**Kick-off: solar helicopter kit**

Our science range has nothing for summer. Buyers want a solar-powered helicopter kit for children of eight and up. The child builds a toy heliport, and sunlight sends the helicopter round above it. With the same pieces the child must also be able to park it on the roof and let the sun spin its rotor. We plan 50,000 kits a year.

**Targets**
- Sunlight only: 2.7 V and 0.2 W in full sun, with an off switch.
- About 30 laps a minute on the level in full sun. It must still go round on ground that slopes 10°.
- Footprint up to 200 × 160 mm, height up to 220 mm, swept circle up to 350 mm across. Kit without box up to 250 g, for postage.
- The panel can face within 15° of square to any sun from 35° above the horizon to overhead.
- The ground plate takes our range's accessories: 4 mm square pegs on a 30 mm grid, and round pins for 5 mm holes at 12.5 mm pitch.
- The child builds it and takes it apart without tools or glue. The factory may pre-assemble what it likes.
- The building's full-colour artwork changes by market without new tooling.
- Children will catch the helicopter and push it round; that must do no harm. Its support takes a 10 N downward push, and the panel a 0.34 N m torque in the direction it adjusts.
- It may lie behind glass at 60 °C.
- EN 71-1 and ASTM F963 apply; working parts that a child could swallow stay enclosed.
- Ex-works cost: €4.

**Who makes it**
We are a mid-sized toy maker with a toolroom, plastics moulding and assembly benches. Our suppliers do pressings, turned parts, die castings, extrusions, printing and converting, wire forms, rubber, textiles, motors and electronics.

---

**What the sun gives**

Power decides this toy, so I start there. The cell gives 2.7 V and some 80 mA. A flat 300-size solar motor on it should stall at about 0.3 mN m and run at 2,400 rpm; both figures need measuring. I allow 31 g for the helicopter and carry it 80 mm from the centre. On a 10° slope the climb takes 0.031 × 9.81 × sin 10° × 80 = 4.2 mN m. The arm adds 0.4 and the bearings about 1.3, so I need 6 mN m, twenty times what the motor has.

Motor and cell could ride on the helicopter. That adds 30 g, nearly doubles the load, and turns the panel away from the sun on every lap. Both stay on the ground.

30 rpm from 2,400 asks for 80:1. A worm does that in one stage, but at some 30% efficiency it leaves 0.3 × 80 × 0.3 = 7 mN m, too close to 6. Four spur stages of 10:30 teeth give 81:1. Greased, I expect 70% to get through: 0.3 × 81 × 0.7 = 17 mN m. Dry, at 50%, it would be 12, so the factory greases the train. The gears are acetal, module 0.5, on 1.5 mm needle rollers, which are cheap, hard and smooth. With equal stages on 9.95 mm centres the three axles and the motor's form a square, and the output comes back onto the motor's axis. All three compound gears are then one part from one tool, which the €4 needs.

**One motor for two builds**

A motor inside the gearbox would be no use to the parked helicopter. I press it under the landing pad's deck, and its shaft comes up through an 11 mm hole with the pinion on top. On its press fit alone a child could pull the pinion off, so it has a 13 mm collar that can't follow through the hole. The motor hangs 4.1 mm below the deck to make room for it. For the parked build, the foot of the rotor's mast has five dogs that drop between the pinion's teeth, and the skids click under 0.3 mm lips on two of the four rails. For the flying build, a drum with the gear train is lowered over the same pinion and twisted 15° under four hooks. A spigot on the gearbox floor centres the train in the hole, so the lugs only hold it down. The pinion's teeth are pointed at the top and the wheels' teeth below, so they slide into mesh.

A tower on the drum carries the arm. The arm's stem turns in a 3 mm land at the top, and the output gear turns on a pin at the foot, 48 mm lower. The helicopter's 24 N mm then presses with only 0.5 N at each end, which keeps friction low. A counterweight would relieve even that, but another 31 g on a 230 g kit makes 261 g, past the postage limit. I leave it out.

The rotor's radius is 73 mm. The 350 mm circle would allow a 102 mm arm, but that hangs the helicopter 47 mm past the plate's left edge and adds a quarter to the climbing load. At 80 mm it hangs 25 mm past. The beacons reach 88.5 mm, the arm hangs 4 mm below the skids and the rotor's top is 57.5 mm above them, so under the 220 mm ceiling the skids may fly between 93 and 162 mm. I choose 138.

**A house that changes its artwork**

On the 30 mm grid, six by five sockets make a plate of 170 × 140 mm. A seventh column would reach the 200 mm limit, with nothing left for a panel that overhangs. Five posts peg into it, 90 mm apart across the house.

Moulded walls would need decorating after moulding. Printed card, 0.5 mm thick and die-cut, changes with the print run and costs far less. It slides into 0.7 mm slots between staggered brick tabs on the posts. The tabs form the slots without slides in the mould, and one wall post serves three places. The pad and a separate rear beam close the top.

At 50,000 a year everything structural is injection moulded. PLA softens near 60 °C; ABS doesn't, and it stands up to pegs and clips. Pegs are held by small ribs that they crush, so the walls of the sockets needn't be exact. The helicopter's body splits down the middle and traps mast and skid frame. A loose mast could be swallowed, so the factory welds the halves together with solvent. That costs the child a step, but needs no screws.

**Facing the sun**

On the roof the panel would be in the helicopter's way, so it gets its own pod, which stands loose on the plate and turns by hand. It tilts from 0 to 45°. Two O-rings 3 × 1.5, squeezed by a fifth, hold it where it's set. That should give some 30 mN m, against about 2 from the panel's weight.

The cell's wires cross the hinge's axis inside the knuckle, where they bend least, and forks anchor them on both sides. A small board carries the slide switch and a keyed two-pin socket. The switch's knob could be pulled off its lever, so a lip on it stands 1.1 mm above the opening's edge, inside the shell. The switch sits deep enough to leave room for the lip. The motor's lead is clamped by the motor cover, runs down inside the house, leaves by a notch in one card and plugs into the pod. The cell limits its own current, so a blocked motor just stalls.

**Small hands**

A child who pushes the arm round drives an 81:1 train backwards. The output spindle therefore ends in two sprung fingers, whose barbs click into windows in the arm's stem. I expect them to slip at 33 to 42 mN m, twice the motor's 17 and well under the 70 I estimate for the teeth. The same barbs let the child pull the arm off.

For the 10 N push, the arm is a channel with 1.5 mm walls, open below. It is worst about 34 mm out, where it is 5.7 mm high and 10.8 wide: 10 × 46 × 3.7 / 78 = 22 MPa, against some 40 for ABS. That leaves out the hub's 1.5 mm top, which alone joins the arm to its stem and still has to be worked out. The 800 N mm at the tower puts 16.5 N on the 3 mm pivot pin. At most 3.6 mm up, that is 16.5 × 3.6 / 2.65 = 22 MPa as well. The pin's root is still a sharp notch, and needs a radius.

The same push can tip the toy, as the arm carries it 25 mm past the plate's left edge and 21 mm past the back. With the helicopter's weight it is 10.3 N. The rest of the toy weighs 1.9 N, and its centre of gravity lies 80 mm inside the left edge and 59 mm inside the back. The bare plate would tip: 10.3 × 25 = 258 N mm against 1.9 × 80 = 152 on the left, and 10.3 × 21 = 216 against 1.9 × 59 = 112 at the back. Feet balance that from 9 mm outward. I give each of the two edges one foot, in line with the tower and 15 mm long. That leaves 10.3 × 10 = 103 against 1.9 × 95 = 181, and 10.3 × 6 = 62 against 1.9 × 74 = 141. Between the feet the plate's corners reach far enough. A foot bears 12 N at most, which bends the wall behind it with 12 × 15 / 13 = 14 MPa.

The panel's 0.34 N m ends on the stops, where its neck meets the turret about 9.6 mm from the hinge: 35 N, and 5 MPa in the neck. The trunnions neck down to 3 mm under the O-rings. With half the force 2.1 mm out, they see 17.5 × 2.1 / 2.65 = 14 MPa.

**Who builds what**

The factory builds pad, gearbox and solar unit, closed with seven tapping screws, so gears, axles and O-rings stay enclosed. It puts the knob on before the pod closes, and welds the helicopter's body round mast and skids. The gearbox stacks upwards on its floor: axles, gears, bridge, output gear, then the drum. The same screws open it for service. The child pushes the rotor onto its mast, pegs the posts, slides in the cards, and adds beam, pad, eaves and beacons. Then the drum twists on, the arm clicks in, the helicopter goes onto its peg, and the solar unit is set down and plugged in.

**Against the memo**

- Supply: met by the cell's rating, 2.7 V and 0.2 W, with a switch.
- Speed: 2,400 / 81 = 29.6 rpm; to be tested, also in the helicopter's own shadow.
- 10° slope: 17 mN m against 6; to be tested, in that shadow too.
- Footprint: met as drawn. With its feet the plate takes 185 × 155 mm of the 200 × 160, and the flat panel overhangs the right edge by about 5 mm. With a corner of the flat panel turned outward it would be 201 mm, so the pod must then stand 2 mm further in.
- Height and circle: met, 195.5 mm of 220 and 306 mm of 350.
- Mass: about 230 g against 250. That is an estimate with 8% to spare, so the first complete kit must be weighed.
- Sun: met. A 35° sun wants 55° of tilt and gets 45, so it is 10° off, where 15° is allowed. Beside the house the pod can't turn all the way round, so the child turns the plate as well.
- Accessory grid: met, with sockets for 4 mm pegs every 30 mm and 5 mm holes every 12.5 mm, though house and pod cover some of the places.
- No tools or glue: met for building, by pegs, slots, clips and a twist lock; the stickers bring their own adhesive. Whether a child of eight can pull the pegs apart again is to be tested.
- Artwork: met, by card.
- Catching and pushing: clutch to be tested.
- 10 N: not shown yet. The feet keep the toy standing past the left and back edges, and the arm's channel sees 22 MPa of some 40. The hub's top must be worked out and the pin's root rounded; whether the house's pegs hold too is to be tested.
- 0.34 N m: met on paper, at 14 MPa.
- 60 °C: to be tested. ABS doesn't soften there, but clips and pressed pegs may creep.
- Parked build: to be tested.
- EN 71-1 and ASTM F963: to be tested.
- Small working parts enclosed: met on paper. The weld shuts the mast in. The pinion's collar stops it after 0.4 mm and the knob's lip stops it after 1 mm, while shaft and lever reach 7.3 and 3.7 mm into them. Weld, collar and lip still need a pull test.
- €4: not costed; every part and the assembly must be priced before release. Card walls, the repeated gear and posts, and slots without slides serve it.

I accept two weak spots, which the memo doesn't rule out. Under thick cloud it will barely start: a tenth of the light leaves 1.7 mN m, and the bearings take 1.3. In flight nothing drives the rotor; it only turns freely. A third stays open: the helicopter passes over the panel, so an overhead sun is shaded once a lap, and the toy may stop there. With a lower sun the child can turn the plate so that the light comes in from outside the circle. If an overhead sun does stop it, a capacitor on the switch board must carry the motor through the shadow; its size and cost have to be worked out.

**A shadow may still stop it**

The model that follows has no capacitor yet. That holds up its release only if the toy stops in a trial under an overhead sun, or a lamp as strong, on a 10° slope that the helicopter climbs as it crosses the panel.

design.py (build123d, millimetres) builds the pieces and their assembly, and ends with product, the parts list, where each made piece names the folder of its shop programs. Its other words: bodies: what moves as one, the first standing still; joins: how the copies of a body hold; joints: a tree, each at 0 in the pose drawn; holds_by: the pair that keeps a setting, or hand, or load; stops: copies that meet at the end of a range; couples: gears, screws, belts and cables; cables: drawn only; order: each copy with the way it comes from, and how far; show: about six seconds of the product at work; yearly: how many are made in a year; spec: the ratings, loads, sizes and flows of such a product; turn: leaves its place by turning; drives: what moves each axis; tools: tool points with their payload. Part 1 of 3:

FILE: design.py
"""Kit, orbit build: a solar cell drives a helicopter round a tower on a card-walled heliport."""
import math
from bisect import bisect
from functools import cache
from itertools import accumulate

from build123d import *


# Fits and fasteners
DRAFT = 1
PLAY, CRUSH, RIB_W = 0.1, 0.2, 0.5  # a push fit has play at its walls, and holds by sharp ribs that the peg crushes
LEAD = 0.4  # lead-in chamfer
PEG, PEG_L, PEG_NOSE, SOCKET_BOSS, SOCKET_L = 4, 4.2, 1.4, 6.8, 5  # the square pegs and sockets of the base's grid
SCREW_D, SCREW_L, PILOT_D, CLEAR_D, BOSS_D = 2.2, 9.5, 1.75, 2.5, 4.8  # tapping screw 2.2 x 9.5
MARK_D, MARK_PIP_D, MARK_DEPTH = 3, 1.4, 0.25  # the round gate pad on drum and eaves; their gates lie on an edge

# Base plate
BASE_L, BASE_W, BASE_R, BASE_H, BASE_WALL, RIM_H = 170, 140, 8, 9, 1.8, 1
STAY_REACH, STAY_W, STAY_T, STAY_R = 15, 24, 2, 4  # feet past the left and back edges, so that a push on the arm doesn't tip the toy
PITCH, COLUMNS, ROWS = 30, 6, 5
HOLE_D, HOLE_SEAT_D, HOLE_PITCH, HOLE_ROW_Y, HOLE_COLUMN_X = 5, 7.5, 12.5, 53, 65

# House; x and y count from the tower's axis
TOWER_X, TOWER_Y = -30, 11
POST_X = 1.5 * PITCH
POST_YS = [k * PITCH - TOWER_Y for k in range(3)]
WALL_H, BRICKS, BRICK_REACH, BRICK_T = 58, 9, 7, 1.2
SPINE_W, POST_FACE = 5.5, 2.4
CARD_T, CARD_SLOT, CARD_PLAY, CARD_FOLD_R = 0.5, 0.7, 0.3, 1
CARD_MID = POST_FACE - BRICK_T - CARD_SLOT / 2
CARD_H = WALL_H - CARD_PLAY
FRONT_Y, FRONT_HALF, CHAMFER_Y = -40, 31.5, -20.5
TONGUE_H, TONGUE_Y = 7.2, -16  # the front card reaches up into the landing pad, and bears its front
FOOT_STOP_PITCH, FOOT_STOP_H = 24, 2.5  # three wedges on the base stand behind the front card's foot
WIRE_NOTCH_W, WIRE_NOTCH_H, WIRE_NOTCH_AT = 7.5, 8, 3  # the plug is fed through it

# Landing pad and beam
PAD_Z, PAD_H, PAD_WALL, DECK_T = BASE_H + WALL_H, 9, 1.6, 2
ROOF_Z = PAD_Z + PAD_H
PAD_HALF, PAD_FRONT_Y, PAD_FRONT_HALF, PAD_CHAMFER_Y = 49, -43, 33, -22
BEAM_W = 8
BRACKET_W, BRACKET_T, BRACKET_REACH = 4.4, 2.5, 7.5  # the pad's rear corners are pegged onto two brackets of the beam
FUNNEL_H, FUNNEL_W, SKIRT_LEAD = 4.5, 3.6, 0.6  # ramps lead the front card's tongue into its slot
GROOVE_DEPTH, LUG_R, LUG_W, LUG_H, HOOK_PLAY, TWIST = 1, 32.9, 4.6, 1.4, 0.15, 15
LUG_PLAY = 0.5  # the lugs only hold the drum down, and stand clear of the hooks' walls
LUG_RAMP = 1  # a ramp on each lug's leading edge takes it under its hook
BEAD_H, BEAD_R = 0.3, 5  # the detent of the twist lock
SPIGOT_D, SPIGOT_PLAY, SPIGOT_Z = 11, 0.15, -0.8  # a spigot on the gearbox floor centres the train in the hole over the motor
# Roof build: the runners click in between two of the four rails, under their lips, and ribs in their notches hold them lengthwise
RAIL_HALF, RAIL_L, RAIL_H, RAIL_T = 19.8, 31, 3.6, 1.5
LIP, LIP_Z, LIP_L, LIP_PITCH, LIP_WINDOW, KEY_PITCH, KEY_W, KEY_H = 0.3, 2.85, 4.6, 11, 1.2, 20, 1.4, 0.7
PANEL_SINK, PANEL_X, PANEL_W = 0.4, 6.5, 16  # two sunk panels leave an H between the rails

# Eaves and beacons
EAVE_Y0, EAVE_Y1, EAVE_BLOCK_W, EAVE_BLOCK_L = -21, 33, 4.4, 5.4  # from the front peg
CANOPY_R, CANOPY_H, CANOPY_T, CANOPY_LIP_Z, CANOPY_GROOVES, CANOPY_GROOVE_PITCH = 11.6, 8.8, 1.4, 2.4, 9, 3.6
BEACON_D, BEACON_FOOT_H, BEACON_H, BEACON_FLUTES = 10.5, 5.5, 12.5, 12

# Motor: flat RF-300 can
MOTOR_D, MOTOR_L, MOTOR_BOSS_D, MOTOR_BOSS_H = 24.4, 12.3, 6.2, 1.7
MOTOR_HOLE_D, MOTOR_HOLE_R, MOTOR_PIP_D = 1.32, 8, 1.15  # its two holes are tapped M1.7 x 0.35, and the pad's pips pass inside their crests
SHAFT_D, SHAFT_L, TAB_X, TAB_Y, TAB_L = 2, 9.5, 2, -8, 2.5
MOTOR_DROP = 4.1  # the motor hangs this far under the deck, which leaves room for its pinion's collar
MOTOR_Z = ROOF_Z - DECK_T - MOTOR_DROP
COVER_DROP, COVER_T, COVER_SCREW_X, COVER_PLAY = 9, 1.5, 17.5, 0.2
COVER_SLOT_L, COVER_SLOT_W = 10, 5.5  # the cover is threaded over the lead's plug
# Lead clamp: a tongue on the cover closes two forks of the pad, and its screw squeezes the twin lead in them by a quarter
LEAD_D, CLAMP_X, CLAMP_PITCH, CLAMP_SLOT, CLAMP_TONGUE_H, CLAMP_GAP = 1, 23.5, 4, 2.3, 1.6, 0.75

# Gear train: four stages of 10:30 make 81:1
MODULE, PINION_TEETH, WHEEL_TEETH, SHIFT = 0.5, 10, 30, 0.35
# Tooth forms: thinning for backlash, dedendum in modules, and how far each flank flares at the root
TOOTH = {PINION_TEETH: (0.09, 1.45, 0.06), WHEEL_TEETH: (0.05, 1.25, 0.11)}
# The motor pinion's teeth are pointed at the top and the wheels' below, so that they slide into mesh as the drum is set down
PINION_POINT, WHEEL_POINT, POINT_LAND = 0.8, 0.5, 0.06  # lengths, and the share of the tooth's thickness that is left
PINION_TIP_D, WHEEL_TIP_D = 6.16, MODULE * (WHEEL_TEETH + 2 - 2 * SHIFT)
STAGE = WHEEL_TEETH / PINION_TEETH
CENTRES = MODULE * (PINION_TEETH + WHEEL_TEETH) / 2 - 0.05  # under load the gears part by the play of their bores
AXLES = [(r * math.cos(math.radians(a)), r * math.sin(math.radians(a))) for r, a in ((CENTRES, -45), (CENTRES * math.sqrt(2), 0), (CENTRES, 45))]
# The axles are needle rollers DIN 5402-3, 13.53 to 13.8 long; they are pressed home in the floor, whose holes are formed
# by ground core pins, and their tops slip into bridge or drum
AXLE_D, AXLE_L, AXLE_PRESS, AXLE_SEAT, AXLE_BORE, AXLE_BOSS_D = 1.5, 13.8, 1.48, 1.6, 1.65, 3.5
THRUST_H, WHEEL_H, GEAR_H, GEAR_STEP, END_FLOAT = 0.3, 1.5, 6.4, 2.3, 0.3
GATES, GATE_D, GATE_R = 3, 0.9, 3.2  # each wheel has a ring of pin gates under its web, whose stubs end level with its thrust boss
PINION_Z, PINION_H = ROOF_Z + 1, 8
PINION_COLLAR_D, PINION_COLLAR_H, PINION_COLLAR_Z = 13, 1.5, -4.9  # under the deck, and too wide for its hole; z counts from PINION_Z

# Drum and tower; heights count from the drum's rim
DRUM_Z = ROOF_Z - GROOVE_DEPTH
DRUM_R, DRUM_H, DRUM_WALL, DRUM_EDGE_R = 31, 21, 1.5, 2
CEILING = DRUM_H - DRUM_WALL
TOWER = [(11, DRUM_H), (10.7, 25), (7.2, 54), (6.8, 68)]  # radius and height
TOWER_BORE, TOWER_LAND = 10.35, 3
MARK_Y = -20
FLOOR_Z, FLOOR_D, PLATE_T, BRIDGE_Z, BRIDGE_D = 5.4, 58.2, 1.5, 14.2, 57.8
GUIDE_ANGLES, GUIDE_R, GUIDE_W, GUIDE_Z = (-110, -70), 27.8, 1.2, 2  # two ribs in the drum's wall clock both plates by their notches
GATE_FLAT = 0.4  # the plates are gated on a flat of their rims
GEAR_ZS = [FLOOR_Z + PLATE_T + THRUST_H + k * GEAR_STEP for k in range(3)]
AXLE_ZS, OUTPUT_Z = (4.5, 4.5, 6), BRIDGE_Z + PLATE_T + THRUST_H
DRUM_SCREW_Y, PILLAR_R, PILLAR_ANGLES, DOWEL_D = 25, 25, (30, 150, 210, 330), 1.9  # two of the pillars have a dowel for the bridge
PIVOT_D, PIVOT_PLAY, SPINDLE_D, SPINDLE_PLAY, GUIDE_L = 3, 0.15, 7.3, 0.2, 9.5
# Slip clutch and catch: the spindle ends in two fingers, whose barbs click into two windows of the arm's stem. A finger gives
# 9 N/mm at its barb and 4.3 N in all. At a friction of 0.2 to 0.3 the arm slips at 33 to 42 N mm, twice the stalled motor and well
# under the 70 that the teeth bear, and it pulls out at 8 to 9 N, four times the toy's weight
FINGER_D, FINGER_L, FINGER_SLIT, FINGER_PLAY, LAND_L = 6.2, 17, 1.6, 0.1, 7
BARB_Z, BARB_H, BARB_W, BARB_L = 14.2, 0.47, 1.2, 0.7  # its crest: from the finger's root, over its face, across and along it
BARB_FLANK, BARB_HOLD, BARB_ENTRY = 45, 30, 20  # slopes: sideways, below and above
TAPER = 2 * math.tan(math.radians(0.55))  # what spindle and stem lose in diameter for each mm

# Arm; heights count from the underside of its hub
ARM_Z, ARM_L, ARM_ANGLE, ARM_WALL = 141, 80, 166, 1.5
HUB_D, HUB_H, STEM_D, STEM_L = 18, 9, 10.1, 30
ARM_W, ARM_TIP_W, ARM_END = 12, 10, 85
ARM_BELLY = [(0, 0), (22, 0), (36, -1.8), (50, -4.6), (61, -7)]
ARM_BACK = [(0, 8.2), (22, 6.6), (38, 3.4), (50, 1.2), (60, 0)]
ARM_TIP_TOP, ARM_PEG_D = -3.5, 4.85
FINGER_ROOT = ARM_Z - STEM_L + GUIDE_L - DRUM_Z  # above the drum's rim

# Helicopter: x runs from the mast toward the tail, z up from the skids. Its camouflage and blade stripes are print, and left off.
HELI_Z, HELI_ANGLE = 138, ARM_ANGLE - 90
# Rows: x, bottom, top, half width, height of the widest line, fullness below and above it
FUSELAGE = [
    (-52, 18.5, 21, 1.2, 19.7, 2, 2), (-51, 16.3, 22.6, 4, 19.3, 2, 2), (-48, 13.8, 24.2, 7.3, 18.5, 2, 2),
    (-44, 11.8, 25.4, 9.8, 17.5, 2.2, 2), (-39, 10, 27, 12, 17, 2.3, 2), (-33, 8.6, 32.8, 14, 16.5, 2.4, 2),
    (-27, 7.7, 38.5, 15.3, 16.5, 2.5, 2.1), (-19, 7, 39.5, 16.1, 18, 2.6, 2.8), (-6, 6.6, 39, 16.5, 20, 2.6, 3.4),
    (8, 7, 38, 15.8, 21, 2.6, 3.4), (18, 8.5, 36.5, 13.5, 23, 2.4, 3), (27, 12.5, 34, 10, 24.5, 2.2, 2.6),
    (37, 18, 31.5, 6, 26, 2, 2.4), (56, 20.5, 30.5, 4.6, 26, 2, 2.4), (84, 23.5, 29.5, 2.5, 27, 2, 2.4)]
ROOF = [
    (-29, 37.5, 39, 1.2, 38.2, 2, 2), (-27.5, 36.3, 39.8, 5.5, 38, 2, 2), (-23, 35, 41, 10.3, 37.2, 2, 2),
    (-15, 33.7, 41.5, 13.4, 36.3, 2, 2), (-3, 32.7, 40.8, 14.8, 35.4, 2, 2), (10, 31.7, 39.4, 14, 34.4, 2, 2),
    (20, 30.6, 37.4, 11.6, 33.2, 2, 2), (28, 29.4, 35, 8.8, 31.8, 2, 2), (38, 27.8, 32.6, 6, 30, 2, 2),
    (56, 27, 31.5, 4.9, 29, 2, 2), (83, 26.6, 30.6, 3.1, 28.5, 2, 2)]
COWL = [
    (-14, 33, 40, 2, 37, 2, 2), (-12, 30, 42.4, 5.5, 37, 2, 2), (-6, 28, 44.6, 9, 37, 2, 2.3), (4, 27, 45.2, 10.3, 36, 2, 2.4),
    (14, 26, 44, 9.6, 35, 2, 2.4), (23, 26, 39.8, 6.8, 33, 2, 2.2), (28, 27, 35.6, 3.5, 31.5, 2, 2), (29, 29, 33, 1.2, 31, 2, 2)]
FAIRING = [
    (-24, 38, 39.8, 1.2, 39, 2, 2), (-23, 37.6, 41.4, 3.6, 39.2, 2, 2), (-19, 37.6, 42.6, 6, 39.4, 2, 2.6),
    (-10, 38, 42.8, 6.4, 39.8, 2, 2.6), (-5, 39, 42, 4, 40.4, 2, 2)]
# The room inside follows roof, fairing and window seats at a wall of 1.7
CABIN_ROOM = [
    (-50, 18, 21, 2, 19.4, 2, 2), (-48, 16, 22.3, 4.8, 18.8, 2, 2), (-44, 13.6, 23.5, 7.7, 17.8, 2.3, 2),
    (-39, 11.8, 25.2, 10, 17, 2.3, 2), (-35, 10.8, 27.3, 11.4, 16.4, 2.3, 2), (-31, 10, 31.4, 12.1, 15.6, 2.3, 2),
    (-27, 9.5, 35.2, 13, 16, 2.5, 2), (-23, 9.1, 38.8, 13.3, 17, 2.7, 2), (-19, 8.9, 40.6, 13.6, 17.5, 2.7, 2.3),
    (-13, 8.6, 40.6, 14.2, 18, 2.6, 2.7), (-6, 8.6, 40.5, 14.5, 19, 2.7, 2.7), (2, 8.8, 39.6, 14, 19.5, 2.8, 2.9),
    (10, 9.2, 38.6, 12.5, 20.8, 3, 3.4), (18, 10.6, 36.6, 10.6, 22.1, 2.8, 3.4), (27, 14.9, 33.7, 7.6, 24, 2.5, 2.4),
    (32, 17.7, 32.2, 5.3, 25, 2.2, 2.7), (37, 19.9, 31, 3.8, 25.6, 2.3, 2.9), (56, 22.4, 29.7, 2.7, 26, 2.2, 3.1),
    (78, 24.7, 29, 1.1, 26.8, 2.2, 3)]
COWL_ROOM = [
    (-11.5, 33, 40, 2.5, 37, 2, 2), (-6, 31, 42.8, 7.1, 37, 2, 2.3), (4, 30, 43.5, 8.6, 36, 2, 2.4),
    (14, 29, 42.2, 7.8, 35, 2, 2.4), (23, 29, 37.8, 4.8, 33, 2, 2.2), (26, 29.5, 33.5, 2.5, 31.5, 2, 2)]
BULKHEAD_XS, SEAM_X, SEAM_W, SEAM_DEPTH = (30, 53), 30, 0.6, 0.25  # the boom is set off from the cabin by a seam
INTAKE_X, INTAKE_Z, INTAKE_L, INTAKE_H, INTAKE_Y = -6.2, 42, 4.6, 2.6, 4.4  # an air intake in each cheek of the cowl
FIN = [(75, 29.5), (94.5, 45), (107, 44), (98.5, 29), (99.5, 26.5), (97, 24.5), (99, 13.5), (90, 10), (80, 23)]
FIN_R, FIN_HALF, FAN_X, FAN_Z, FAN_D, FAN_HALF = 1, 1.5, 87, 27, 16, 3.6
STABILISER_X, STABILISER_Z, STABILISER_SPAN = 68, 25.5, 11
SHELL_PINS, SHELL_PIN_D, SHELL_PIN_L = [(-44, 18.6), (-14, 35.5), (24, 24), (53, 25.9), (FAN_X, FAN_Z)], 2, 2.2
SOCKET_CORES = (7.2, 9.5, 8, 0, 0)  # how deep each socket's boss is cored
# Windows: outline seen from the side, and the cylinder that each seat lies on (point, direction, radius)
WINDOWS = {
    "screen": ([(-31, 38), (-22.5, 33.8), (-31.5, 22.3), (-41, 28.5)], (-25.8, 0, 20), (1, 0, 0.926), 13.7),
    "door": ([(-18.5, 33), (-4.5, 32.5), (-6.5, 20.5), (-27, 21)], (-14.3, -11.8, 22.6), (1, 0.085, -0.038), 27.4),
    "rear": ([(-2, 32.3), (12, 31.3), (10, 21), (-4, 20.4)], (3.3, -13.3, 23.6), (1, -0.089, 0.135), 28.8)}
WINDOW_R, REAR_WINDOW_R, STICKER_T, STICKER_MARGIN = 1.2, 8.5, 0.15, 0.25
MAST_D, MAST_BORE, MAST_FLAT, MAST_H = 4, 4.25, 1.4, 55.7
FOOT_ROOM = 0.8  # over the pinion and its gate stub, so that the body never hangs on the mast's collar in the roof build
FOOT_D, FOOT_BORE, FOOT_DEPTH = 9.6, 6.4, PINION_Z + PINION_H - ROOF_Z + FOOT_ROOM
FOOT_H = FOOT_DEPTH + 1.3
DOGS, DOG_D = 5, 5.1  # dogs in the foot turn freely on the arm's peg, and drop between the pinion's teeth in the roof build
COLLAR_D, COLLAR_Z, COLLAR_H, NECK_D, NECK_TOP = 7, 24, 3, 11, 47.4
ROTOR_Z, ROTOR_R, ROTOR_HUB_H, ROTOR_ANGLE, BLADES = 49.8, 73, 7.7, 22, 3
ROTOR_RIB_L = 3  # three short crush ribs at the end of the rotor's socket, so that a child's thumb pushes it home
BLADE_Z, BLADE_T, BLADE_PITCH, BLADE_ROOT_W, BLADE_TIP_W = 5, 1.4, 9, 6, 13
RUNNER_D, RUNNER_Y, RUNNER_BEND_X, RUNNER_END_X, RUNNER_TIP_R, RUNNER_TIP_TURN = 3.6, 18, -34.5, 31.5, 12, 52
HOOP_XS, HOOP_W, HOOP_T, HOOP_Z, HOOP_R = (-29, 18), 4.6, 3, 9.3, 6
HOOK_W, HOOK_Z, HOOK_T, HOOK_REACH = 4, 14, 1.8, 2
LEDGE_X, LEDGE_W, LEDGE_H, LEDGE_PLAY = 2.8, 2.4, 6, 0.15  # each skid hook lies on a ledge in both shells; x counts from its hoop

# Solar unit: y runs toward the pod's back, z up from the base's deck
POD_X, POD_Y, POD_ANGLE, POD_WALL, POD_RIM_Z = 57.5, 13.5, -16, 1.6, 2.5
# Waterlines: z, centre, half length, half width
POD = [(POD_RIM_Z, 0, 34.5, 21.5), (7, 0.3, 33.4, 20.8), (12, 1.3, 30.8, 19.2), (17, 3.5, 25.8, 16.4), (21, 6, 19, 12.8), (24, 7, 9.5, 7.5)]
SCOOP_Y, SCOOP_Z, SCOOP_R = -48, 87.6, 80
POD_SCREWS, POD_FLOOR_T, POD_SCREW_Z = [(0, -17), (-7, 20)], 1.5, 2
HINGE_Y, HINGE_Z, TURRET_R, TILT, TILT_MAX = 6.5, 25.5, 11, 30, 45
TRUNNION_D, CHEEK_X, CHEEK_T, POST_W, POST_HEAD, KNUCKLE_R = 5.2, 5, 2.4, 8.6, 1.6, 8.6
NECK, NECK_W, NECK_H, NECK_SCREW_X, NECK_WIRE_X = 6.8, 8.4, 13.9, -1.6, 2.1  # the tray is screwed onto the neck; the wires pass beside the screw
RING_BORE, RING_CORD, RING_GROOVE_W, SEAT_D = 3, 1.5, 1.9, 5.4  # O-rings 3 x 1.5, squeezed by a fifth, seal nothing but hold the tilt
RING_X, TRUNNION_END = CHEEK_X + CHEEK_T / 2, CHEEK_X + CHEEK_T + 1
WIRE_GRIP_Y, WIRE_GRIP_Z, CELL_WIRE_D = 10.5, 9.5, 0.8
# Panel: heights count from the hinge
TRAY_L, TRAY_W, TRAY_R, TRAY_Z, TRAY_H, TRAY_T, TRAY_SOCKET_Z = 66, 48, 5, 14.5, 6.5, 1.5, 11.6
CELL_L, CELL_W, CELL_Z, CELL_T, CELL_DOME = 55, 36, 17.8, 1.4, 1.4
CELL_STRIPS, CELL_STRIP_PITCH, CELL_LINES, CELL_LINE_PITCH = 5, 9.8, 3, 2.6
TRAY_GRIP_X, CELL_TAB = 8, (12, 20)  # a fork in the tray anchors the wires, which reach the cell's tabs with slack
CLIP_Y, CLIP_L, CLIP_BARB = 19, 7, 0.4
# Switch board
BOARD_Z, BOARD_T = 3.4, 1.2
BOARD = [(-11, 13), (8.4, 13), (8.4, 7.6), (15.2, 7.6), (15.2, 19), (5.5, 30.5), (-5.5, 30.5), (-11, 24)]
BOARD_PINS, BOARD_PIN_D, BOARD_SCREW_D = [(6.5, 21.5), (-5.2, 26.4)], 2, 2.7
SWITCH_X, SWITCH_Y, SWITCH_L, SWITCH_W, SWITCH_H, SWITCH_TRAVEL, LEVER, LEVER_L = 10.8, 13, 8.6, 4.4, 4.6, 2, 2, 4
SWITCH_LEGS = [(-4.1, 1.5), (-2, 0.9), (0, 0.9), (2, 0.9), (4.1, 1.5)]  # place and hole, as the OS102011MA1Q has them
KNOB_X, KNOB_L, KNOB_W, KNOB_H = 13.3, 9.9, 4.2, 4.1
KNOB_LIP, KNOB_LIP_T = 1.4, 2  # a lip behind the shell keeps the knob on its lever
JACK_Y, JACK_MOUTH, JACK_W, JACK_H, JACK_PITCH = 27.5, 6.25, 5.9, 4.8, 2  # JST PH, two poles
CELL_PADS, WIRE_HOLE_D = [(1.8, 15.5), (-1.8, 15.5)], 0.8
BOARD_TOP = BOARD_Z + BOARD_T
LEVER_Z = BOARD_TOP + SWITCH_H / 2

SIDE = Plane((0, 0, 0), (1, 0, 0), (0, -1, 0))  # x along, z up
END = Plane.YZ  # y along, z up


def outline(points, plane=Plane.XY, radius=0):
    """A face through corner points."""
    face = Face(Wire.make_polygon([(u, v, 0) for u, v in points]))
    return plane * (face.fillet_2d(radius, face.vertices()) if radius else face)


def round_post(d0, d1, z0, z1, mode=Mode.ADD):
    """A round boss or hole, d0 across at z0 and d1 at z1."""
    plane = Plane((0, 0, z0), (1, 0, 0), (0, 0, math.copysign(1, z1 - z0)))
    height = abs(z1 - z0)
    add(Solid.make_cylinder(d0 / 2, height, plane) if d0 == d1 else Solid.make_cone(d0 / 2, d1 / 2, height, plane), mode=mode)


def block(length, width, z0, z1, draft=0, mode=Mode.ADD):
    """A square boss or hole of that size at z0, which narrows toward z1 by its draft."""
    height, up = abs(z1 - z0), math.copysign(1, z1 - z0)
    less, corner = height * math.tan(math.radians(draft)), Plane((-length / 2, up * width / 2, z0), (1, 0, 0), (0, -up, 0))
    add(Solid.make_wedge(length, height, width, less, less, length - less, width - less, corner), mode=mode)


def brick(x0, x1, y0, y1, z0, z1, mode=Mode.ADD):
    """A box between two corners."""
    add(Solid.make_box(abs(x1 - x0), abs(y1 - y0), abs(z1 - z0), Plane((min(x0, x1), min(y0, y1), min(z0, z1)))), mode=mode)


def ramp_rib(x, y_back, rows):
    """A drafted rib across x, from y_back to a face that slopes through rows (z, y), the first at its root."""
    halves = [0.6 - abs(z - rows[0][0]) * math.tan(math.radians(0.7)) for z, _ in rows]
    backs = [y_back + (0.6 - half) * math.copysign(1, rows[0][1] - y_back) for half in halves]
    loft([outline([(x - half, back), (x + half, back), (x + half, y), (x - half, y)], Plane.XY.offset(z))
          for (z, y), half, back in zip(rows, halves, backs)], ruled=True)


def gate_mark(z):
    """A round pad with a pip, sunk in a face at height z."""
    round_post(MARK_D, MARK_D - 0.2, z + 0.5, z - MARK_DEPTH, Mode.SUBTRACT)
    round_post(MARK_PIP_D, MARK_PIP_D - 0.2, z - MARK_DEPTH, z)


def peg(z, way, size=PEG, length=PEG_L):
    """A square push peg with its lead-in."""
    block(size, size, z, z + way * (length - PEG_NOSE))
    block(size, size, z + way * (length - PEG_NOSE), z + way * length, 14)


def crush_rib(length):
    """A rib along z whose crest lies on the axis and faces -x; it runs out toward z = 0."""
    with BuildPart() as rib:
        with Locations(Pos(RIB_W / math.sqrt(2), 0) * Rot(0, 0, 45)):
            block(RIB_W, RIB_W, 0.9, length)
            block(RIB_W, RIB_W, 0.9, 0.3, 16)
    return rib.part


@cache
def socket_room(across, depth, ribs, square):
    """The room of a socket from its mouth at z = 0: lead-in, drafted walls and crush ribs."""
    size, draft = across + PLAY, 2 * depth * math.tan(math.radians(0.55))
    with BuildPart() as room:
        if square:
            block(size, size, depth, 0, -0.55)
            block(size + 0.6, size + 0.6, 0, 0.3, 45)
        else:
            round_post(size + draft, size, 0, depth)
            round_post(size + 0.6, size, 0, 0.3)
        with PolarLocations((across - CRUSH) / 2, ribs):
            add(crush_rib(depth), mode=Mode.SUBTRACT)
    return room.part


def push_socket(across, z0, z1, ribs=2, square=True):
    """A socket from its mouth at z0 to z1, for a peg of that size."""
    mouth = Plane((0, 0, z0), (1, 0, 0), (0, 0, math.copysign(1, z1 - z0)))
    add(mouth * socket_room(across, abs(z1 - z0), ribs, square), mode=Mode.SUBTRACT)


def pilot_hole(z, way, depth):
    """The cored hole for a tapping screw."""
    round_post(PILOT_D + 0.05, PILOT_D + 0.05 - 0.02 * depth, z, z + way * depth, Mode.SUBTRACT)
    round_post(SCREW_D + 0.2, PILOT_D, z, z + way * 0.5, Mode.SUBTRACT)


# ---------------------------------------------------------------- base and house


def make_base():
    under = BASE_H - BASE_WALL
    sockets = GridLocations(PITCH, PITCH, COLUMNS, ROWS).locations
    holes = [(k * HOLE_PITCH, s * HOLE_ROW_Y) for k in range(-4, 5) for s in (-1, 1)]
    holes += [(s * HOLE_COLUMN_X, k * HOLE_PITCH) for k in range(-3, 4) for s in (-1, 1)]
    with BuildPart() as base:
        with BuildSketch():
            RectangleRounded(BASE_L, BASE_W, BASE_R)
        extrude(amount=BASE_H + RIM_H, taper=1.5)
        fillet(base.edges().group_by(Axis.Z)[-1], 0.8)
        with BuildSketch():  # the two feet, in line with the tower; the hollow below cuts off their inner halves
            with Locations((-BASE_L / 2, TOWER_Y)):
                RectangleRounded(2 * STAY_REACH, STAY_W, STAY_R)
            with Locations((TOWER_X, BASE_W / 2)):
                RectangleRounded(STAY_W, 2 * STAY_REACH, STAY_R)
        extrude(amount=STAY_T)
        with BuildSketch(Plane.XY.offset(BASE_H + RIM_H)):
            RectangleRounded(BASE_L - 4, BASE_W - 4, BASE_R - 2)
        extrude(amount=-RIM_H, taper=20, mode=Mode.SUBTRACT)
        with BuildSketch():
            RectangleRounded(BASE_L - 2 * BASE_WALL, BASE_W - 2 * BASE_WALL, BASE_R - BASE_WALL)
        extrude(amount=under, taper=1.5, mode=Mode.SUBTRACT)
        block(BASE_L - 2, 1.2, under, 1, 0.7)
        block(1.2, BASE_W - 2, under, 1, 0.7)
        behind_card = TOWER_Y + FRONT_Y + CARD_SLOT
        for k in (-1, 0, 1):
            ramp_rib(TOWER_X + k * FOOT_STOP_PITCH, behind_card + 3, [(BASE_H, behind_card), (BASE_H + 1, behind_card + 0.05), (BASE_H + FOOT_STOP_H, behind_card + 2)])
        with Locations(sockets):
            block(SOCKET_BOSS, SOCKET_BOSS, under, BASE_H - SOCKET_L, DRAFT)
            block(PEG + 0.6, PEG + 0.6, BASE_H - SOCKET_L, 0, -DRAFT, Mode.SUBTRACT)
            push_socket(PEG, BASE_H, BASE_H - SOCKET_L)
        with Locations(holes):
            round_post(HOLE_D, HOLE_D - 0.2, BASE_H, 0, Mode.SUBTRACT)
            round_post(HOLE_SEAT_D, HOLE_SEAT_D - 0.4, BASE_H, BASE_H - 0.5, Mode.SUBTRACT)
    return base.part


def brick_tabs(way):
    """Staggered tabs along one side of a post: every other one stands before the card, the rest behind it."""
    course = WALL_H / BRICKS
    for k in range(BRICKS):
        x = POST_FACE - BRICK_T if k % 2 == 0 else CARD_MID - CARD_SLOT / 2 - BRICK_T
        z0, z1 = k * course + 0.25 * (k % 2), (k + 1) * course - 0.25 * (k % 2)
        tab = outline([(0, z0), (way * BRICK_REACH, z0), (way * BRICK_REACH, z1), (0, z1)], END.offset(x))
        extrude(tab.fillet_2d(1, tab.vertices().filter_by(lambda v: abs(v.Y) > 1)), BRICK_T, dir=(1, 0, 0))


def make_wall_post():
    with BuildPart() as post:
        brick(-PEG / 2, POST_FACE, -SPINE_W / 2, SPINE_W / 2, 0, WALL_H)
        brick_tabs(1)
        brick_tabs(-1)
        with BuildSketch(END.offset(-PEG / 2)):
            with Locations((0, WALL_H / 2)):
                SlotOverall(WALL_H - 4, 2.5, rotation=90)
        extrude(amount=2.9, taper=2, mode=Mode.SUBTRACT)
        peg(0, -1)
        peg(WALL_H, 1)
    return post.part


def make_corner_post():
    course = WALL_H / BRICKS
    with BuildPart() as post:
        extrude(outline([(-PEG / 2, -PEG / 2), (POST_FACE, -PEG / 2), (POST_FACE, POST_FACE - 0.7), (POST_FACE - 0.7, POST_FACE), (-PEG / 2, POST_FACE)]), WALL_H, dir=(0, 0, 1))
        brick_tabs(-1)
        for k in range(BRICKS):  # these tabs lie along the mould's pull, and taper
            y = CARD_MID + (1 if k % 2 == 0 else -1) * (CARD_SLOT + BRICK_T) / 2
            with Locations(Plane((0, y, (k + 0.5) * course), (0, 1, 0), (1, 0, 0))):
                block(BRICK_T, course - 0.5 * (k % 2), -PEG / 2, -BRICK_REACH, DRAFT)
        peg(0, -1)
        peg(WALL_H, 1)
    return post.part


def front_card_path():
    """The middle line of the folded front card."""
    x, y = POST_X + CARD_MID, POST_YS[0] - SPINE_W / 2 - CARD_PLAY
    half = [(FRONT_HALF, FRONT_Y + CARD_T / 2), (x, CHAMFER_Y), (x, y)]
    return [(-u, v) for u, v in half[::-1]] + half


def make_front_card():
    with BuildPart() as card:
        with BuildLine() as path:
            FilletPolyline(front_card_path(), radius=CARD_FOLD_R + CARD_T / 2)
        with BuildSketch(Plane(front_card_path()[0], (1, 0, 0), (0, -1, 0))):
            Rectangle(CARD_T, CARD_H + TONGUE_H, align=(Align.CENTER, Align.MIN))
        sweep(path=path.wire())
        brick(-PAD_HALF, PAD_HALF, TONGUE_Y, 0, CARD_H, CARD_H + TONGUE_H, Mode.SUBTRACT)
    return card.part


CARD_WIDTHS = {
    "back": 2 * POST_X - PEG - 2 * CARD_PLAY,
    "door": 2 * PITCH - (SPINE_W + PEG) / 2 - 2 * CARD_PLAY,
    "window": PITCH - SPINE_W - 2 * CARD_PLAY,
    "notched": PITCH - (SPINE_W + PEG) / 2 - 2 * CARD_PLAY}


def flat_card(width, notch=False):
    with BuildPart() as card:
        with BuildSketch():
            RectangleRounded(width, CARD_H, 0.5, align=(Align.CENTER, Align.MIN))
            if notch:
                with Locations((WIRE_NOTCH_AT, 0)):
                    SlotOverall(2 * WIRE_NOTCH_H, WIRE_NOTCH_W, rotation=90, mode=Mode.SUBTRACT)
        extrude(amount=CARD_T)
    return card.part


def make_back_card():
    return flat_card(CARD_WIDTHS["back"])


def make_door_card():
    return flat_card(CARD_WIDTHS["door"])


def make_window_card():
    return flat_card(CARD_WIDTHS["window"])


def make_notched_card():
    return flat_card(CARD_WIDTHS["notched"], notch=True)


def through_socket(height):
    """A socket that takes a post from below and an eave or beacon from above."""
    block(SOCKET_BOSS, SOCKET_BOSS, height - 1, 0, DRAFT)
    push_socket(PEG, 0, height / 2)
    push_socket(PEG, height, height / 2)


def make_beam():
    with BuildPart() as beam:
        with BuildSketch():
            RectangleRounded(2 * PAD_HALF, BEAM_W, 0.8)
        extrude(amount=PAD_H, taper=DRAFT)
        fillet(beam.edges().group_by(Axis.Z)[-1], 0.5)
        block(2 * PAD_HALF - 2 * PAD_WALL, BEAM_W - 2 * PAD_WALL, 0, PAD_H - PAD_WALL, DRAFT, Mode.SUBTRACT)
        with GridLocations(PITCH, 0, 3, 1):  # ribs that bear on the back card
            block(1.2, BEAM_W - 1.5, PAD_H - 1, 0, 0.7)
        with GridLocations(2 * POST_X, 0, 2, 1):
            through_socket(PAD_H)
        with Locations([(s * POST_X, -BRACKET_REACH) for s in (-1, 1)]):
            with Locations((0, 0.9)):
                block(BRACKET_W + 0.1, BRACKET_W + 1.9, 0, BRACKET_T, DRAFT)
            peg(BRACKET_T, 1)
            round_post(1.9, 1.7, 0, BRACKET_T + PEG_L - 1.5, Mode.SUBTRACT)
    return beam.part


def pad_outline():
    half = [(PAD_FRONT_HALF, PAD_FRONT_Y), (PAD_HALF, PAD_CHAMFER_Y), (PAD_HALF, POST_YS[2] - BEAM_W / 2 - 0.1)]
    return outline(half + [(-x, y) for x, y in half[::-1]], radius=0.8)


def rail():
    """The rail on the +x side, from its inner face, with two lips and two ribs at its foot."""
    side = [(0, LIP_Z - 0.6), (0.5, LIP_Z - 0.6), (0.5, RAIL_H), (0.1, RAIL_H), (-LIP, LIP_Z + 0.15), (-LIP, LIP_Z)]
    with BuildPart() as wall:
        with Locations((RAIL_T / 2, 0)):
            block(RAIL_T, RAIL_L, 0, RAIL_H, DRAFT)
        with GridLocations(0, LIP_PITCH, 1, 2):
            add(Solid.extrude(outline(side, SIDE.offset(LIP_L / 2)), (0, LIP_L, 0)))
        with Locations([(0.4 - RUNNER_D / 2, s * KEY_PITCH / 2) for s in (-1, 1)]):
            block(RUNNER_D + 0.2, KEY_W, 0, KEY_H, 20)
    return wall.part


def lip_places():
    """Each lip has a window in the deck under it."""
    return [Rot(0, 0, a) * Pos(RAIL_HALF, s * LIP_PITCH / 2) for a in range(0, 360, 90) for s in (-1, 1)]


def make_landing_pad():
    under, groove, wall_r = PAD_H - DECK_T, PAD_H - GROOVE_DEPTH, LUG_R + LUG_PLAY
    seat = under - MOTOR_DROP
    run = Solid.revolve(outline([(DRUM_R - 1, groove), (wall_r, groove), (wall_r, PAD_H), (DRUM_R - 1, PAD_H)], SIDE), TWIST - 3, Axis.Z)
    bead = Rot(0, 0, TWIST / 2) * Solid.make_cylinder(BEAD_R, PAD_H + 1, Plane((LUG_R - BEAD_H + BEAD_R, 0, 0)))
    with BuildPart() as pad:
        extrude(pad_outline(), PAD_H, taper=DRAFT)
        fillet(pad.edges().group_by(Axis.Z)[-1], 0.5)
        with BuildSketch():
            offset(pad_outline(), -PAD_WALL)
        extrude(amount=under, taper=DRAFT, mode=Mode.SUBTRACT)
        with BuildSketch():
            offset(pad_outline(), SKIRT_LEAD - PAD_WALL)
        extrude(amount=2 * SKIRT_LEAD, taper=35, mode=Mode.SUBTRACT)
        # Ribs that bear on the side cards, and a funnel of ribs for the front card's tongue
        with Locations([(s * (POST_X + 1), y + PITCH / 2) for s in (-1, 1) for y in POST_YS[:2]]):
            block(4.6, 1.2, under, 0, 0.7)
        before, behind = FRONT_Y - (CARD_SLOT - CARD_T) / 2, FRONT_Y + (CARD_SLOT + CARD_T) / 2
        for x in (-27, 0, 27):
            ramp_rib(x, PAD_FRONT_Y + 0.7, [(under, before), (FUNNEL_H, before - 0.04), (SKIRT_LEAD, PAD_FRONT_Y + PAD_WALL - 0.4)])
        for x in (-20, -8, 8, 20):
            ramp_rib(x, behind + FUNNEL_W + 1, [(under, behind), (FUNNEL_H, behind + 0.04), (0, behind + FUNNEL_W)])
        with Locations([(s * POST_X, y) for s in (-1, 1) for y in POST_YS[:2]]):
            through_socket(PAD_H)
        # Blind sockets for the beam's pegs, and notches for its brackets
        with Locations([(s * POST_X, POST_YS[2] - BRACKET_REACH) for s in (-1, 1)]):
            block(SOCKET_BOSS - 0.6, SOCKET_BOSS - 0.6, under, BRACKET_T, DRAFT)
            with Locations((0, BRACKET_REACH / 2)):
                block(BRACKET_W + 0.4, BRACKET_REACH, 0, BRACKET_T, DRAFT, Mode.SUBTRACT)
            push_socket(PEG, BRACKET_T, under)
        # Motor seat: crush ribs centre the can and two pips clock it; then the cover's bosses and the lead's forks
        round_post(MOTOR_D + 3, MOTOR_D + 2.8, under, seat - 4)
        push_socket(MOTOR_D, seat - 4, under, 6, square=False)
        # The can bears on a ring, and the pinion's collar turns inside it
        round_post(2 * MOTOR_HOLE_R + 2.3, 2 * MOTOR_HOLE_R + 2.2, under, seat)
        round_post(PINION_COLLAR_D + 0.8, PINION_COLLAR_D + 1, under, seat, Mode.SUBTRACT)
        with GridLocations(0, 2 * MOTOR_HOLE_R, 1, 2):
            round_post(MOTOR_PIP_D, MOTOR_PIP_D - 0.15, seat, seat - 1.2)
        with GridLocations(2 * COVER_SCREW_X, 0, 2, 1):
            round_post(BOSS_D + 0.3, BOSS_D, under, seat - COVER_DROP)
            pilot_hole(seat - COVER_DROP, 1, MOTOR_DROP + COVER_DROP - 0.2)
        with Locations([(CLAMP_X, s * CLAMP_PITCH / 2) for s in (-1, 1)]):
            block(CLAMP_SLOT + 2.6, 1.5, under, seat - COVER_DROP + 0.1, DRAFT)
            block(CLAMP_SLOT, 2, seat - COVER_DROP + CLAMP_TONGUE_H + CLAMP_GAP, seat - COVER_DROP, -3, Mode.SUBTRACT)
        # Helipad: a ring for the drum, the hole for the gearbox's spigot, the H, and rails for the skids
        with BuildSketch(Plane.XY.offset(groove)):
            Circle(DRUM_R + 0.4)
            Circle(DRUM_R - DRUM_WALL - 0.5, mode=Mode.SUBTRACT)
        extrude(amount=GROOVE_DEPTH, mode=Mode.SUBTRACT)
        round_post(SPIGOT_D, SPIGOT_D, under, PAD_H, Mode.SUBTRACT)
        round_post(SPIGOT_D + 0.6, SPIGOT_D, PAD_H, PAD_H - 0.3, Mode.SUBTRACT)
        with PolarLocations(0, 2):
            brick(PANEL_X, RAIL_HALF - RUNNER_D, -PANEL_W / 2, PANEL_W / 2, PAD_H - PANEL_SINK, PAD_H, Mode.SUBTRACT)
        with Locations((0, 0, PAD_H)):
            with PolarLocations(RAIL_HALF, 4):
                add(rail())
        with Locations(lip_places()):
            brick(-LIP_WINDOW, 0, -LIP_L / 2 - 0.1, LIP_L / 2 + 0.1, under, PAD_H, Mode.SUBTRACT)
        # Twist lock: for each lug an entry pocket, a run and a hook with a window under it. The front and rear runs
        # have a bead that the drum's rim springs over, and that holds it against the drive.
        with PolarLocations(0, 4, -TWIST):
            brick(DRUM_R - 1, wall_r + 0.2, -LUG_W / 2 - 0.6, LUG_W / 2 + 0.1, groove, PAD_H, Mode.SUBTRACT)
        with PolarLocations(0, 2, 90 - TWIST):
            add(run.cut(bead), mode=Mode.SUBTRACT)
        with PolarLocations(0, 2, -TWIST):
            add(run, mode=Mode.SUBTRACT)
        with PolarLocations(0, 4):
            brick(DRUM_R + 0.4, wall_r + 1.5, -LUG_W / 2, LUG_W / 2 + 1.2, PAD_H, groove + LUG_H + HOOK_PLAY + 1.2)
            brick(DRUM_R - 0.3, wall_r, -LUG_W / 2 - 0.1, LUG_W / 2, under, groove + LUG_H + HOOK_PLAY, Mode.SUBTRACT)
    return pad.part


def canopy_plan():
    y0, y1, reach = EAVE_Y0 + EAVE_BLOCK_L, EAVE_Y1 - EAVE_BLOCK_L, CANOPY_R + 0.5
    return outline([(-3, y0), (EAVE_BLOCK_W / 2, y0), (reach, y0 + 5), (reach, y1 - 5), (EAVE_BLOCK_W / 2, y1), (-3, y1)])


def make_eave():
    middle, top, back = (EAVE_Y0 + EAVE_Y1) / 2, CANOPY_H, -EAVE_BLOCK_W / 2
    with BuildPart() as grooves:
        with BuildSketch(SIDE):
            Ellipse(CANOPY_R + 1, CANOPY_H + 1)
            Ellipse(CANOPY_R - 0.35, CANOPY_H - 0.35, mode=Mode.SUBTRACT)
            with Locations((0.5, CANOPY_LIP_Z + 1.2)):
                Rectangle(20, 20, align=Align.MIN, mode=Mode.INTERSECT)
        extrude(amount=0.4, both=True)
    with BuildSketch() as hollow:
        Ellipse(CANOPY_R - CANOPY_T, CANOPY_H - CANOPY_T)
        Polygon((back + 1.5, 0), (20, 0), (20, 20), (back + 2.3, 20), align=None, mode=Mode.INTERSECT)
    with BuildPart() as eave:
        with BuildSketch(SIDE):
            Ellipse(CANOPY_R, CANOPY_H)
            Polygon((back, 0), (back + 1.5, 0), (back + 1.5 + 0.04 * CANOPY_LIP_Z, CANOPY_LIP_Z), (20, CANOPY_LIP_Z), (20, 20), (back + 0.5, 20), align=None, mode=Mode.INTERSECT)
            add(hollow.sketch, mode=Mode.SUBTRACT)
        extrude(amount=40, both=True)
        extrude(canopy_plan(), 12, dir=(0, 0, 1), mode=Mode.INTERSECT)
        with Locations((0, middle)):
            with GridLocations(0, CANOPY_GROOVE_PITCH, 1, CANOPY_GROOVES):
                add(grooves.part, mode=Mode.SUBTRACT)
        for y, way in ((EAVE_Y0, 1), (EAVE_Y1, -1)):
            side = outline([(y, 0), (y + way * EAVE_BLOCK_L, 0), (y + way * (EAVE_BLOCK_L + 0.3), top - 0.6), (y + way * 0.2, top - 0.6)], END.offset(-3))
            side = side.fillet_2d(3.5, side.vertices().sort_by_distance((0, y, top))[:1])
            plan = Solid.make_loft([Wire.make_rect(EAVE_BLOCK_W - k, 20, Plane((0, y, z))) for k, z in ((0, 0), (0.3, top))], ruled=True)
            add(Solid.extrude(side, (6, 0, 0)) & plan)
        add(Solid.make_loft([outline([(back + 1, -y), (x, -y), (x, y), (back + 1, y)], Plane.XY.offset(z)).outer_wire()
                             for x, y, z in ((PEG / 2, PEG / 2, 0), (PEG / 2 + 0.15, PEG / 2 + 0.15, top - 1))], ruled=True))
        with Locations((0, 0), (0, PITCH)):
            peg(0, -1)
        with Locations((MARK_PIP_D / 2, 0)):
            gate_mark(top - 0.15)
    return eave.part


def make_beacon():
    r = BEACON_D / 2
    with BuildPart() as beacon:
        revolve(outline([(0, 0), (r, 0), (r - 0.15, BEACON_FOOT_H), (r - 0.6, BEACON_FOOT_H), (r - 1.5, BEACON_H), (0, BEACON_H)], SIDE), Axis.Z)
        fillet(beacon.edges().group_by(Axis.Z)[-1], 0.8)
        flute = Plane((r - 0.15, 0, BEACON_FOOT_H + 0.6), (0, 1, 0), (-1.05, 0, BEACON_H - BEACON_FOOT_H))
        with PolarLocations(0, BEACON_FLUTES):
            add(Solid.make_cylinder(0.85, BEACON_H, flute), mode=Mode.SUBTRACT)
        round_post(BEACON_D - 2.4, BEACON_D - 2.6, 0, 3, Mode.SUBTRACT)
        block(PEG, PEG, 0, 3, -2)
        peg(0, -1)
        block(1.6, PEG + 0.8, -PEG_L, 3, 0.7, Mode.SUBTRACT)
        block(1.42, 3.6, 3, BEACON_H - 3, 0.7, Mode.SUBTRACT)
    return beacon.part


# ---------------------------------------------------------------- motor and gearbox


def make_motor_can():
    with BuildPart() as can:
        round_post(MOTOR_D, MOTOR_D, -MOTOR_L, 0)
        fillet(can.edges().group_by(Axis.Z)[-1], 0.6)
        round_post(MOTOR_BOSS_D, MOTOR_BOSS_D, 0, MOTOR_BOSS_H)
        round_post(SHAFT_D + 0.05, SHAFT_D + 0.05, 1 - MOTOR_L, MOTOR_BOSS_H, Mode.SUBTRACT)
        with GridLocations(0, 2 * MOTOR_HOLE_R, 1, 2):
            round_post(MOTOR_HOLE_D, MOTOR_HOLE_D, -2, 0, Mode.SUBTRACT)
        with Locations((-TAB_X, TAB_Y), (TAB_X, TAB_Y)):
            block(1.5, 0.4, -MOTOR_L, -MOTOR_L - TAB_L)
    return can.part


def make_motor_shaft():
    with BuildPart() as shaft:
        round_post(SHAFT_D, SHAFT_D, 1 - MOTOR_L, SHAFT_L)
        chamfer(shaft.edges().group_by(Axis.Z)[-1], 0.2)
    return shaft.part


def make_motor_cover():
    """Its origin is where it bears on the pad's bosses."""
    depth = MOTOR_L + COVER_PLAY - COVER_DROP
    with BuildPart() as cover:
        with BuildSketch():
            Circle(MOTOR_D / 2 + 0.2 + COVER_T)
            SlotCenterToCenter(2 * COVER_SCREW_X, 7)
            RectangleRounded(CLAMP_X + 3, 7, 1, align=(Align.MIN, Align.CENTER))
        extrude(amount=-COVER_T)
        round_post(MOTOR_D + 0.4 + 2 * COVER_T, MOTOR_D + 0.2 + 2 * COVER_T, -COVER_T, -depth - COVER_T)
        round_post(MOTOR_D + 0.4, MOTOR_D + 0.2, 0, -depth, Mode.SUBTRACT)
        round_post(MOTOR_D + 1, MOTOR_D + 0.2, 0, -LEAD, Mode.SUBTRACT)
        with BuildSketch():
            with Locations((0, TAB_Y)):
                SlotOverall(COVER_SLOT_L, COVER_SLOT_W)
            with GridLocations(2 * COVER_SCREW_X, 0, 2, 1):
                Circle(CLEAR_D / 2)
        extrude(amount=-depth - COVER_T, mode=Mode.SUBTRACT)
        with Locations((CLAMP_X, 0)):
            block(CLAMP_SLOT, CLAMP_PITCH + 2.6, 0, CLAMP_TONGUE_H, 4)
    return cover.part


def make_screw():
    with BuildPart() as screw:
        revolve(outline([(0, -SCREW_L), (0.2, -SCREW_L), (SCREW_D / 2, 1.76 - SCREW_L), (SCREW_D / 2, 0), (2.1, 0), (2.1, 1.06), (1.4, 1.83), (0, 1.83)], SIDE), Axis.Z)
        with PolarLocations(0, 2, angular_range=180):
            block(2.2, 0.5, 1.83, 0.7, mode=Mode.SUBTRACT)
    return screw.part

def make_axle():
    with BuildPart() as axle:
        round_post(AXLE_D, AXLE_D, 0, AXLE_L)
        chamfer(axle.edges().filter_by(GeomType.CIRCLE), 0.15)
    return axle.part


def teeth(count, shift, tip_d, z, share=1):
    """An involute gear's outline at height z, with a tooth on +x; the teeth keep that share of their thickness."""
    pressure, (thinning, dedendum, flare) = math.radians(20), TOOTH[count]
    pitch_r, tip = MODULE * count / 2, tip_d / 2
    base_r, root = pitch_r * math.cos(pressure), pitch_r - MODULE * (dedendum - shift)
    thick = MODULE * (math.pi / 2 + 2 * shift * math.tan(pressure)) - thinning

    def half_angle(r):
        roll = math.acos(min(base_r / r, 1))
        return share * (thick / (2 * pitch_r) + math.tan(pressure) - pressure - (math.tan(roll) - roll))

    def at(r, angle):
        return r * math.cos(angle), r * math.sin(angle), z

    edges, step, flank = [], 2 * math.pi / count, (base_r, (base_r + tip) / 2, tip)
    foot = half_angle(root) + share * flare / root
    for k in range(count):
        rise, fall = ([at(r, k * step + way * half_angle(r)) for r in flank[::-way]] for way in (-1, 1))
        start, end, following = (at(root, k * step + a) for a in (-foot, foot, step - foot))
        edges += [Edge.make_line(start, rise[0]), Edge.make_three_point_arc(*rise), Edge.make_line(rise[2], fall[0])]
        edges += [Edge.make_three_point_arc(*fall), Edge.make_line(fall[2], end), Edge.make_line(end, following)]
    return Face(Wire(edges))


def pointed_ends(count, shift, tip_d, z0, z1):
    """The teeth run out from their full form at z0 to a ridge at z1."""
    return Solid.make_loft([teeth(count, shift, tip_d, z, share).outer_wire() for z, share in ((z0, 1), (z1, POINT_LAND))], ruled=True)


def gate_places():
    return [Rot(0, 0, k * 360 / GATES) * Pos(GATE_R, 0) for k in range(GATES)]


def gate_stubs():
    with Locations(gate_places()):
        round_post(GATE_D, GATE_D, 0, THRUST_H)


def make_motor_pinion():
    """Its bore is blind: it is pressed on until it stands on the shaft's end."""
    full, foot = PINION_H - PINION_POINT, PINION_COLLAR_Z + PINION_COLLAR_H
    with BuildPart() as pinion:
        round_post(PINION_COLLAR_D, PINION_COLLAR_D, PINION_COLLAR_Z, foot)
        extrude(teeth(PINION_TEETH, SHIFT, PINION_TIP_D, foot), full - foot)
        add(pointed_ends(PINION_TEETH, SHIFT, PINION_TIP_D, full, PINION_H))
        revolve(outline([(0.9, PINION_H + 0.1), (3.5, PINION_H + 0.1), (3.5, PINION_H - 0.4)], SIDE), Axis.Z, mode=Mode.SUBTRACT)
        push_socket(SHAFT_D, PINION_COLLAR_Z, MOTOR_Z + SHAFT_L - PINION_Z, 5, square=False)
    return pinion.part


def make_compound_gear():
    with BuildPart() as gear:
        round_post(AXLE_BOSS_D - 0.3, AXLE_BOSS_D - 0.3, 0, THRUST_H)
        add(pointed_ends(WHEEL_TEETH, -SHIFT, WHEEL_TIP_D, THRUST_H + WHEEL_POINT, THRUST_H))
        extrude(teeth(WHEEL_TEETH, -SHIFT, WHEEL_TIP_D, THRUST_H + WHEEL_POINT), WHEEL_H - WHEEL_POINT)
        gate_stubs()
        extrude(teeth(PINION_TEETH, SHIFT, PINION_TIP_D, THRUST_H + WHEEL_H), GEAR_H - THRUST_H - WHEEL_H)
        round_post(AXLE_BORE, AXLE_BORE, 0, GEAR_H, Mode.SUBTRACT)
        round_post(AXLE_BORE + 0.6, AXLE_BORE, 0, 0.3, Mode.SUBTRACT)
    return gear.part


def finger_r(z):
    """The radius of the clutch's fingers, that far above their root."""
    return (FINGER_D - TAPER * z) / 2


def barb_outline(depth):
    """A barb seen from outside, that far under its crest: half its width, and its lower and upper edge above the finger's root."""
    side, below, above = (depth / math.tan(math.radians(slope)) for slope in (BARB_FLANK, BARB_HOLD, BARB_ENTRY))
    return BARB_W / 2 + side, BARB_Z - below, BARB_Z + BARB_L + above


def side_loft(sections):
    """A solid along +y through rectangles (y, half width, lower z, upper z)."""
    return Solid.make_loft([outline([(-w, z0), (w, z0), (w, z1), (-w, z1)], SIDE.offset(-y)).outer_wire() for y, w, z0, z1 in sections], ruled=True)


def barb():
    crest = finger_r(BARB_Z) + BARB_H
    return side_loft([(crest - depth, *barb_outline(depth)) for depth in (0, 0.9)])


def stem_window(reach=STEM_D):
    """The window for the barb on +y, above the finger's root; it opens outward as far as reach."""
    r, (half, low, high) = finger_r(BARB_Z), barb_outline(BARB_H)
    half, low, flare = half + 0.18, low + 0.1, 0.02 * (reach - r)
    return side_loft([(r - 0.6, half, low, high), (reach, half + flare, low - flare, high + flare)])


def make_output_gear():
    root, top = FINGER_ROOT - OUTPUT_Z, THRUST_H + WHEEL_H
    mouth, tip, tip_d = root - GUIDE_L, root + FINGER_L, 2 * finger_r(FINGER_L)
    with BuildPart() as gear:
        round_post(4.8, 4.8, 0, THRUST_H)
        extrude(teeth(WHEEL_TEETH, -SHIFT, WHEEL_TIP_D, THRUST_H), WHEEL_H + 0.3)
        gate_stubs()
        round_post(SPINDLE_D + TAPER * (mouth - top), SPINDLE_D - TAPER * GUIDE_L, top, root)
        round_post(FINGER_D, tip_d, root, tip)
        with PolarLocations(0, 2):
            add(Pos(0, 0, root) * barb())
        brick(-SPINDLE_D, SPINDLE_D, -SPINDLE_D, SPINDLE_D, tip, tip + 2, Mode.SUBTRACT)
        revolve(outline([(tip_d / 2 - 0.3, tip), (tip_d / 2 + 0.7, tip), (tip_d / 2 + 0.7, tip - 1)], SIDE), Axis.Z, mode=Mode.SUBTRACT)
        block(SPINDLE_D + 1, FINGER_SLIT, root, tip, -0.55, Mode.SUBTRACT)
        bore = PIVOT_D + PIVOT_PLAY
        round_post(bore, bore - TAPER * (root - 2), 0, root - 2, Mode.SUBTRACT)
        round_post(bore + 0.7, bore - 0.1, 0, LEAD, Mode.SUBTRACT)
    return gear.part


def pillar_places():
    return [Rot(0, 0, a) * Pos(PILLAR_R, 0) for a in PILLAR_ANGLES]


def gear_plate(d, z, notch_w):
    """A plate of the gearbox, with its notches for the drum's guide ribs and the flat for its gate."""
    round_post(d, d - 0.1, z, z + PLATE_T)
    brick(GATE_FLAT - d / 2, -d, -d / 2, d / 2, z, z + PLATE_T, Mode.SUBTRACT)
    with Locations([Rot(0, 0, a) * Pos(GUIDE_R + 1.7, 0) for a in GUIDE_ANGLES]):
        block(4, notch_w, z, z + PLATE_T, -12, Mode.SUBTRACT)


def make_gearbox_floor():
    top, spigot_d = FLOOR_Z + PLATE_T, SPIGOT_D - SPIGOT_PLAY
    with BuildPart() as floor:
        gear_plate(FLOOR_D, FLOOR_Z, GUIDE_W + 0.4)
        for place, z0, z1 in zip(AXLES, AXLE_ZS, GEAR_ZS):
            with Locations(place):
                round_post(AXLE_BOSS_D + 0.1, AXLE_BOSS_D, top, z1)
                round_post(AXLE_BOSS_D + 0.1, AXLE_BOSS_D, FLOOR_Z, z0 - 1)
                round_post(AXLE_PRESS, AXLE_PRESS, z1, z0, Mode.SUBTRACT)
                round_post(AXLE_PRESS + 0.6, AXLE_PRESS, z1, z1 - 0.3, Mode.SUBTRACT)
        with Locations(pillar_places()):
            round_post(3.3, 3, top, BRIDGE_Z)
        with Locations(pillar_places()[::2]):
            round_post(DOWEL_D, DOWEL_D, BRIDGE_Z, BRIDGE_Z + 1)
            round_post(DOWEL_D, DOWEL_D - 0.6, BRIDGE_Z + 1, BRIDGE_Z + 1.4)
        with GridLocations(0, 2 * DRUM_SCREW_Y, 1, 2):
            round_post(BOSS_D + 2.6, BOSS_D + 2.5, top, top + 1.2)
            round_post(BOSS_D + 0.1, BOSS_D + 0.2, top, top + 1.2, Mode.SUBTRACT)
            round_post(CLEAR_D, CLEAR_D, FLOOR_Z, top, Mode.SUBTRACT)
        # The spigot; its bore leads the gearbox down over the pinion
        round_post(spigot_d + 0.1, spigot_d - 0.02, FLOOR_Z, SPIGOT_Z + 0.3)
        round_post(spigot_d - 0.02, spigot_d - 0.6, SPIGOT_Z + 0.3, SPIGOT_Z)
        round_post(PINION_TIP_D + 2, PINION_TIP_D + 0.8, SPIGOT_Z, FLOOR_Z, Mode.SUBTRACT)
        round_post(PINION_TIP_D + 0.8, PINION_TIP_D + 0.9, FLOOR_Z, top, Mode.SUBTRACT)
    return floor.part


def bridge_seats():
    """The bridge's holes for the floor's dowels and the first axle: place and diameter."""
    return [(place, DOWEL_D + PLAY) for place in pillar_places()[::2]] + [(Pos(AXLES[0]), AXLE_BORE)]
